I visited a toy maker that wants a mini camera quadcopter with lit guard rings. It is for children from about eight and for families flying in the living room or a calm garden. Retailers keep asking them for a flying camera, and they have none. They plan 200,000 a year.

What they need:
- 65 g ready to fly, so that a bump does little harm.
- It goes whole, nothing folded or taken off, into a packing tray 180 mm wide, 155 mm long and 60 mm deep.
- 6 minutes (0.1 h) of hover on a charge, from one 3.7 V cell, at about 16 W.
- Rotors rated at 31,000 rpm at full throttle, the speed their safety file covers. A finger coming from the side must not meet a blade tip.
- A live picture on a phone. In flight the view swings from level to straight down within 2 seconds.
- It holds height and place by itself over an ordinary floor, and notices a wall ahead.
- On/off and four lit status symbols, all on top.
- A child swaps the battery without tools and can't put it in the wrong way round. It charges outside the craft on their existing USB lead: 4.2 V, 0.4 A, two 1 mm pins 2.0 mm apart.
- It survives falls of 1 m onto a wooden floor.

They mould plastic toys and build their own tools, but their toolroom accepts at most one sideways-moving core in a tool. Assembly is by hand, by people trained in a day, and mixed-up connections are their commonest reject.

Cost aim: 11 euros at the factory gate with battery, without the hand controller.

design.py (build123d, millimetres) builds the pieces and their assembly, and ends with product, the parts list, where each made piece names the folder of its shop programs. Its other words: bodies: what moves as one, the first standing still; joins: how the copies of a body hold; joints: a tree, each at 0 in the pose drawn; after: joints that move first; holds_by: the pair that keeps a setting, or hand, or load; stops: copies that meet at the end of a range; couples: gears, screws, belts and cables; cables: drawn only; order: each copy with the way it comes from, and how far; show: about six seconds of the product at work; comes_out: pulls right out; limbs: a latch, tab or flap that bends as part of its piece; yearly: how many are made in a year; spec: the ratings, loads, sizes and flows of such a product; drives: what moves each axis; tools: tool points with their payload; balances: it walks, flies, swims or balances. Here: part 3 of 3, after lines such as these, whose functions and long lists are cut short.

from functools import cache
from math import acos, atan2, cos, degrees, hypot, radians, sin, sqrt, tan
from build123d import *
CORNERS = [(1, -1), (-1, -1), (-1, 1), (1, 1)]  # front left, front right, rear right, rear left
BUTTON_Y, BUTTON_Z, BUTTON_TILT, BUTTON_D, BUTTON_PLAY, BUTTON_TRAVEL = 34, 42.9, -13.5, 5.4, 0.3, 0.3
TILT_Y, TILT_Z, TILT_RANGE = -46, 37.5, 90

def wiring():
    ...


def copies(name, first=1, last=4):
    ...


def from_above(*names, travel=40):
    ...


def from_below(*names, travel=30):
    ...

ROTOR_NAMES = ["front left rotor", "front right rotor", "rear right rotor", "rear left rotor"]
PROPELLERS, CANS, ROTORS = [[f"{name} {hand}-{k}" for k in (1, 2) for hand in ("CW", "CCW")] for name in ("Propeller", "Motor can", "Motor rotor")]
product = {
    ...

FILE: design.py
    # Rails:   VBAT, 3.7 V from the cell (15 A), by the 15 A connector, whose legs are soldered into J1: 4.6 A in the hover (4.1 for the motors
    #          at 70% duty, 0.5 for the rest), 9.1 A at full throttle, 12 A with all at their limits; 85% of the charge hovers for 5.5 minutes
    #          VSW, 3.7 V 0.5 A, switched from VBAT by Q5;  3V0, 60 mA, from the regulator U5
    #          POWER, 3.0 V 1.4 mA, the output of U1 that turns VSW on; it also feeds the amplifiers U6 to U9 and the infrared receiver
    # Cell:    its protection board cuts off on a short circuit, on a reversed charging lead, under 2.8 V, over 4.25 V, and by its thermistor at 60 C. The pack is charged out of
    #          the craft through its socket, by a USB charging lead (4.2 V, 0.4 A) that is an accessory like the hand controller
    # Motors:  each 1.45 A in the hover and 2.15 A at full throttle; switched by Q1 to Q4, with a freewheel diode and 100 nF against brush noise;
    #          paired leads under the wide spokes to the 3 A plugs J2 to J5, all with plus on pin 1: the motor's hand sets its turn.
    #          U1 reads a 20 milliohm shunt under each switch through the amplifiers U6 to U9 (0.4 V an ampere), ramps the start,
    #          holds each motor to 2.8 A and, by the cell's voltage, to 2.95 V on average, and stops all four when one stays at that limit for 0.2 s (a blocked propeller)
    # Rings:   55 mA each from VBAT, switched by Q7; leads through the webs to J6 to J9
    # Servo:   VSW and a pulse from U1, three leads to J10; its potentiometer is the tilt encoder
    # Video:   VSW and a serial line, four leads to J11 (1.25 mm pitch); a flex from each camera
    # Sensors: infrared emitter on Q8 and receiver on an analogue input, four leads to J12 (1 mm pitch); inertial sensor and barometer on the board
    # Radio:   the last two wires are antennas, soldered at one end and free at the other
    # Stop:    the power button SW1 and the hand controller stop the motors through U1; pull-downs hold the gates low
    "cables": wiring(),
    "order": [
        {"put": ["Frame-1"]},
        *[from_above(can, rotor) for can, rotor in zip(CANS, ROTORS)],
        from_above(*copies("Motor cap")),
        from_above(*copies("LED strip")),
        from_above("Downward camera-1", "Infrared emitter-1", "Infrared receiver-1"),
        from_above("Video board-1"),
        from_above("Screw-17"),
        {"group": "board", "steps": [{"put": ["Flight board-1"]}, from_above("Switch body-1", "Switch stem-1"), from_below("Battery plug-1"), from_above("Barometer foam-1")]},
        from_above("@board"),
        from_above(*copies("Screw", 15, 16)),
        {"group": "camera", "steps": [
            {"put": ["Camera shell-1"]},
            {"put": ["Bezel ring-1", "Lens cover-1"], "from": [0, -1, 0], "travel": 10},
            {"put": ["Front camera-1"], "from": [0, 1, 0], "travel": 30},
            {"put": ["Camera back-1"], "from": [0, 1, 0], "travel": 10}]},
        from_above("@camera"),
        from_above("Servo case-1", "Servo output-1"),
        {"put": ["Tilt pinion-1"], "path": [[3.5, 0, 0], [0, 0, 25]]},
        {"put": ["Screw-18"], "from": [1, 0, 0], "travel": 12},
        from_above("Ring cover-1", "Ring cover-2"),
        from_below(*copies("Screw", 1, 8)),
        from_above("Nose-1"),
        from_below(*copies("Screw", 13, 14)),
        from_above("Power button-1"),
        from_above("Top shell-1"),
        from_below(*copies("Screw", 9, 12)),
        from_above("Icon window-1"),
        from_above(*PROPELLERS),
        {"group": "pack", "steps": [{"put": ["Battery tray-1"]}, from_above("Cell-1", "Battery socket-1"), from_above("Cell pad-1"), from_above("Battery lid-1")]},
        {"put": ["@pack"], "from": [0, 1, 0], "travel": 65},
    ],
    "show": [
        {"move": {"button": BUTTON_TRAVEL}, "seconds": 0.3},
        {"move": {"button": 0}, "light": True, "seconds": 0.3},
        *[{"move": {**{name: turns * 360 * sx * sy for name, (sx, sy) in zip(ROTOR_NAMES, CORNERS)}, "camera tilt": tilt}, "seconds": seconds, "steady": True}
          for turns, tilt, seconds in ((2, 0, 1.2), (8, TILT_RANGE, 2), (10, TILT_RANGE, 0.6), (16, 0, 2))],
    ],
    "spec": {"grams": 65, "size": [159, 135, 52.5], "volts": 3.7, "watts": 16, "run_hours": 0.1, "use": "toy", "rpm": 31000},
}
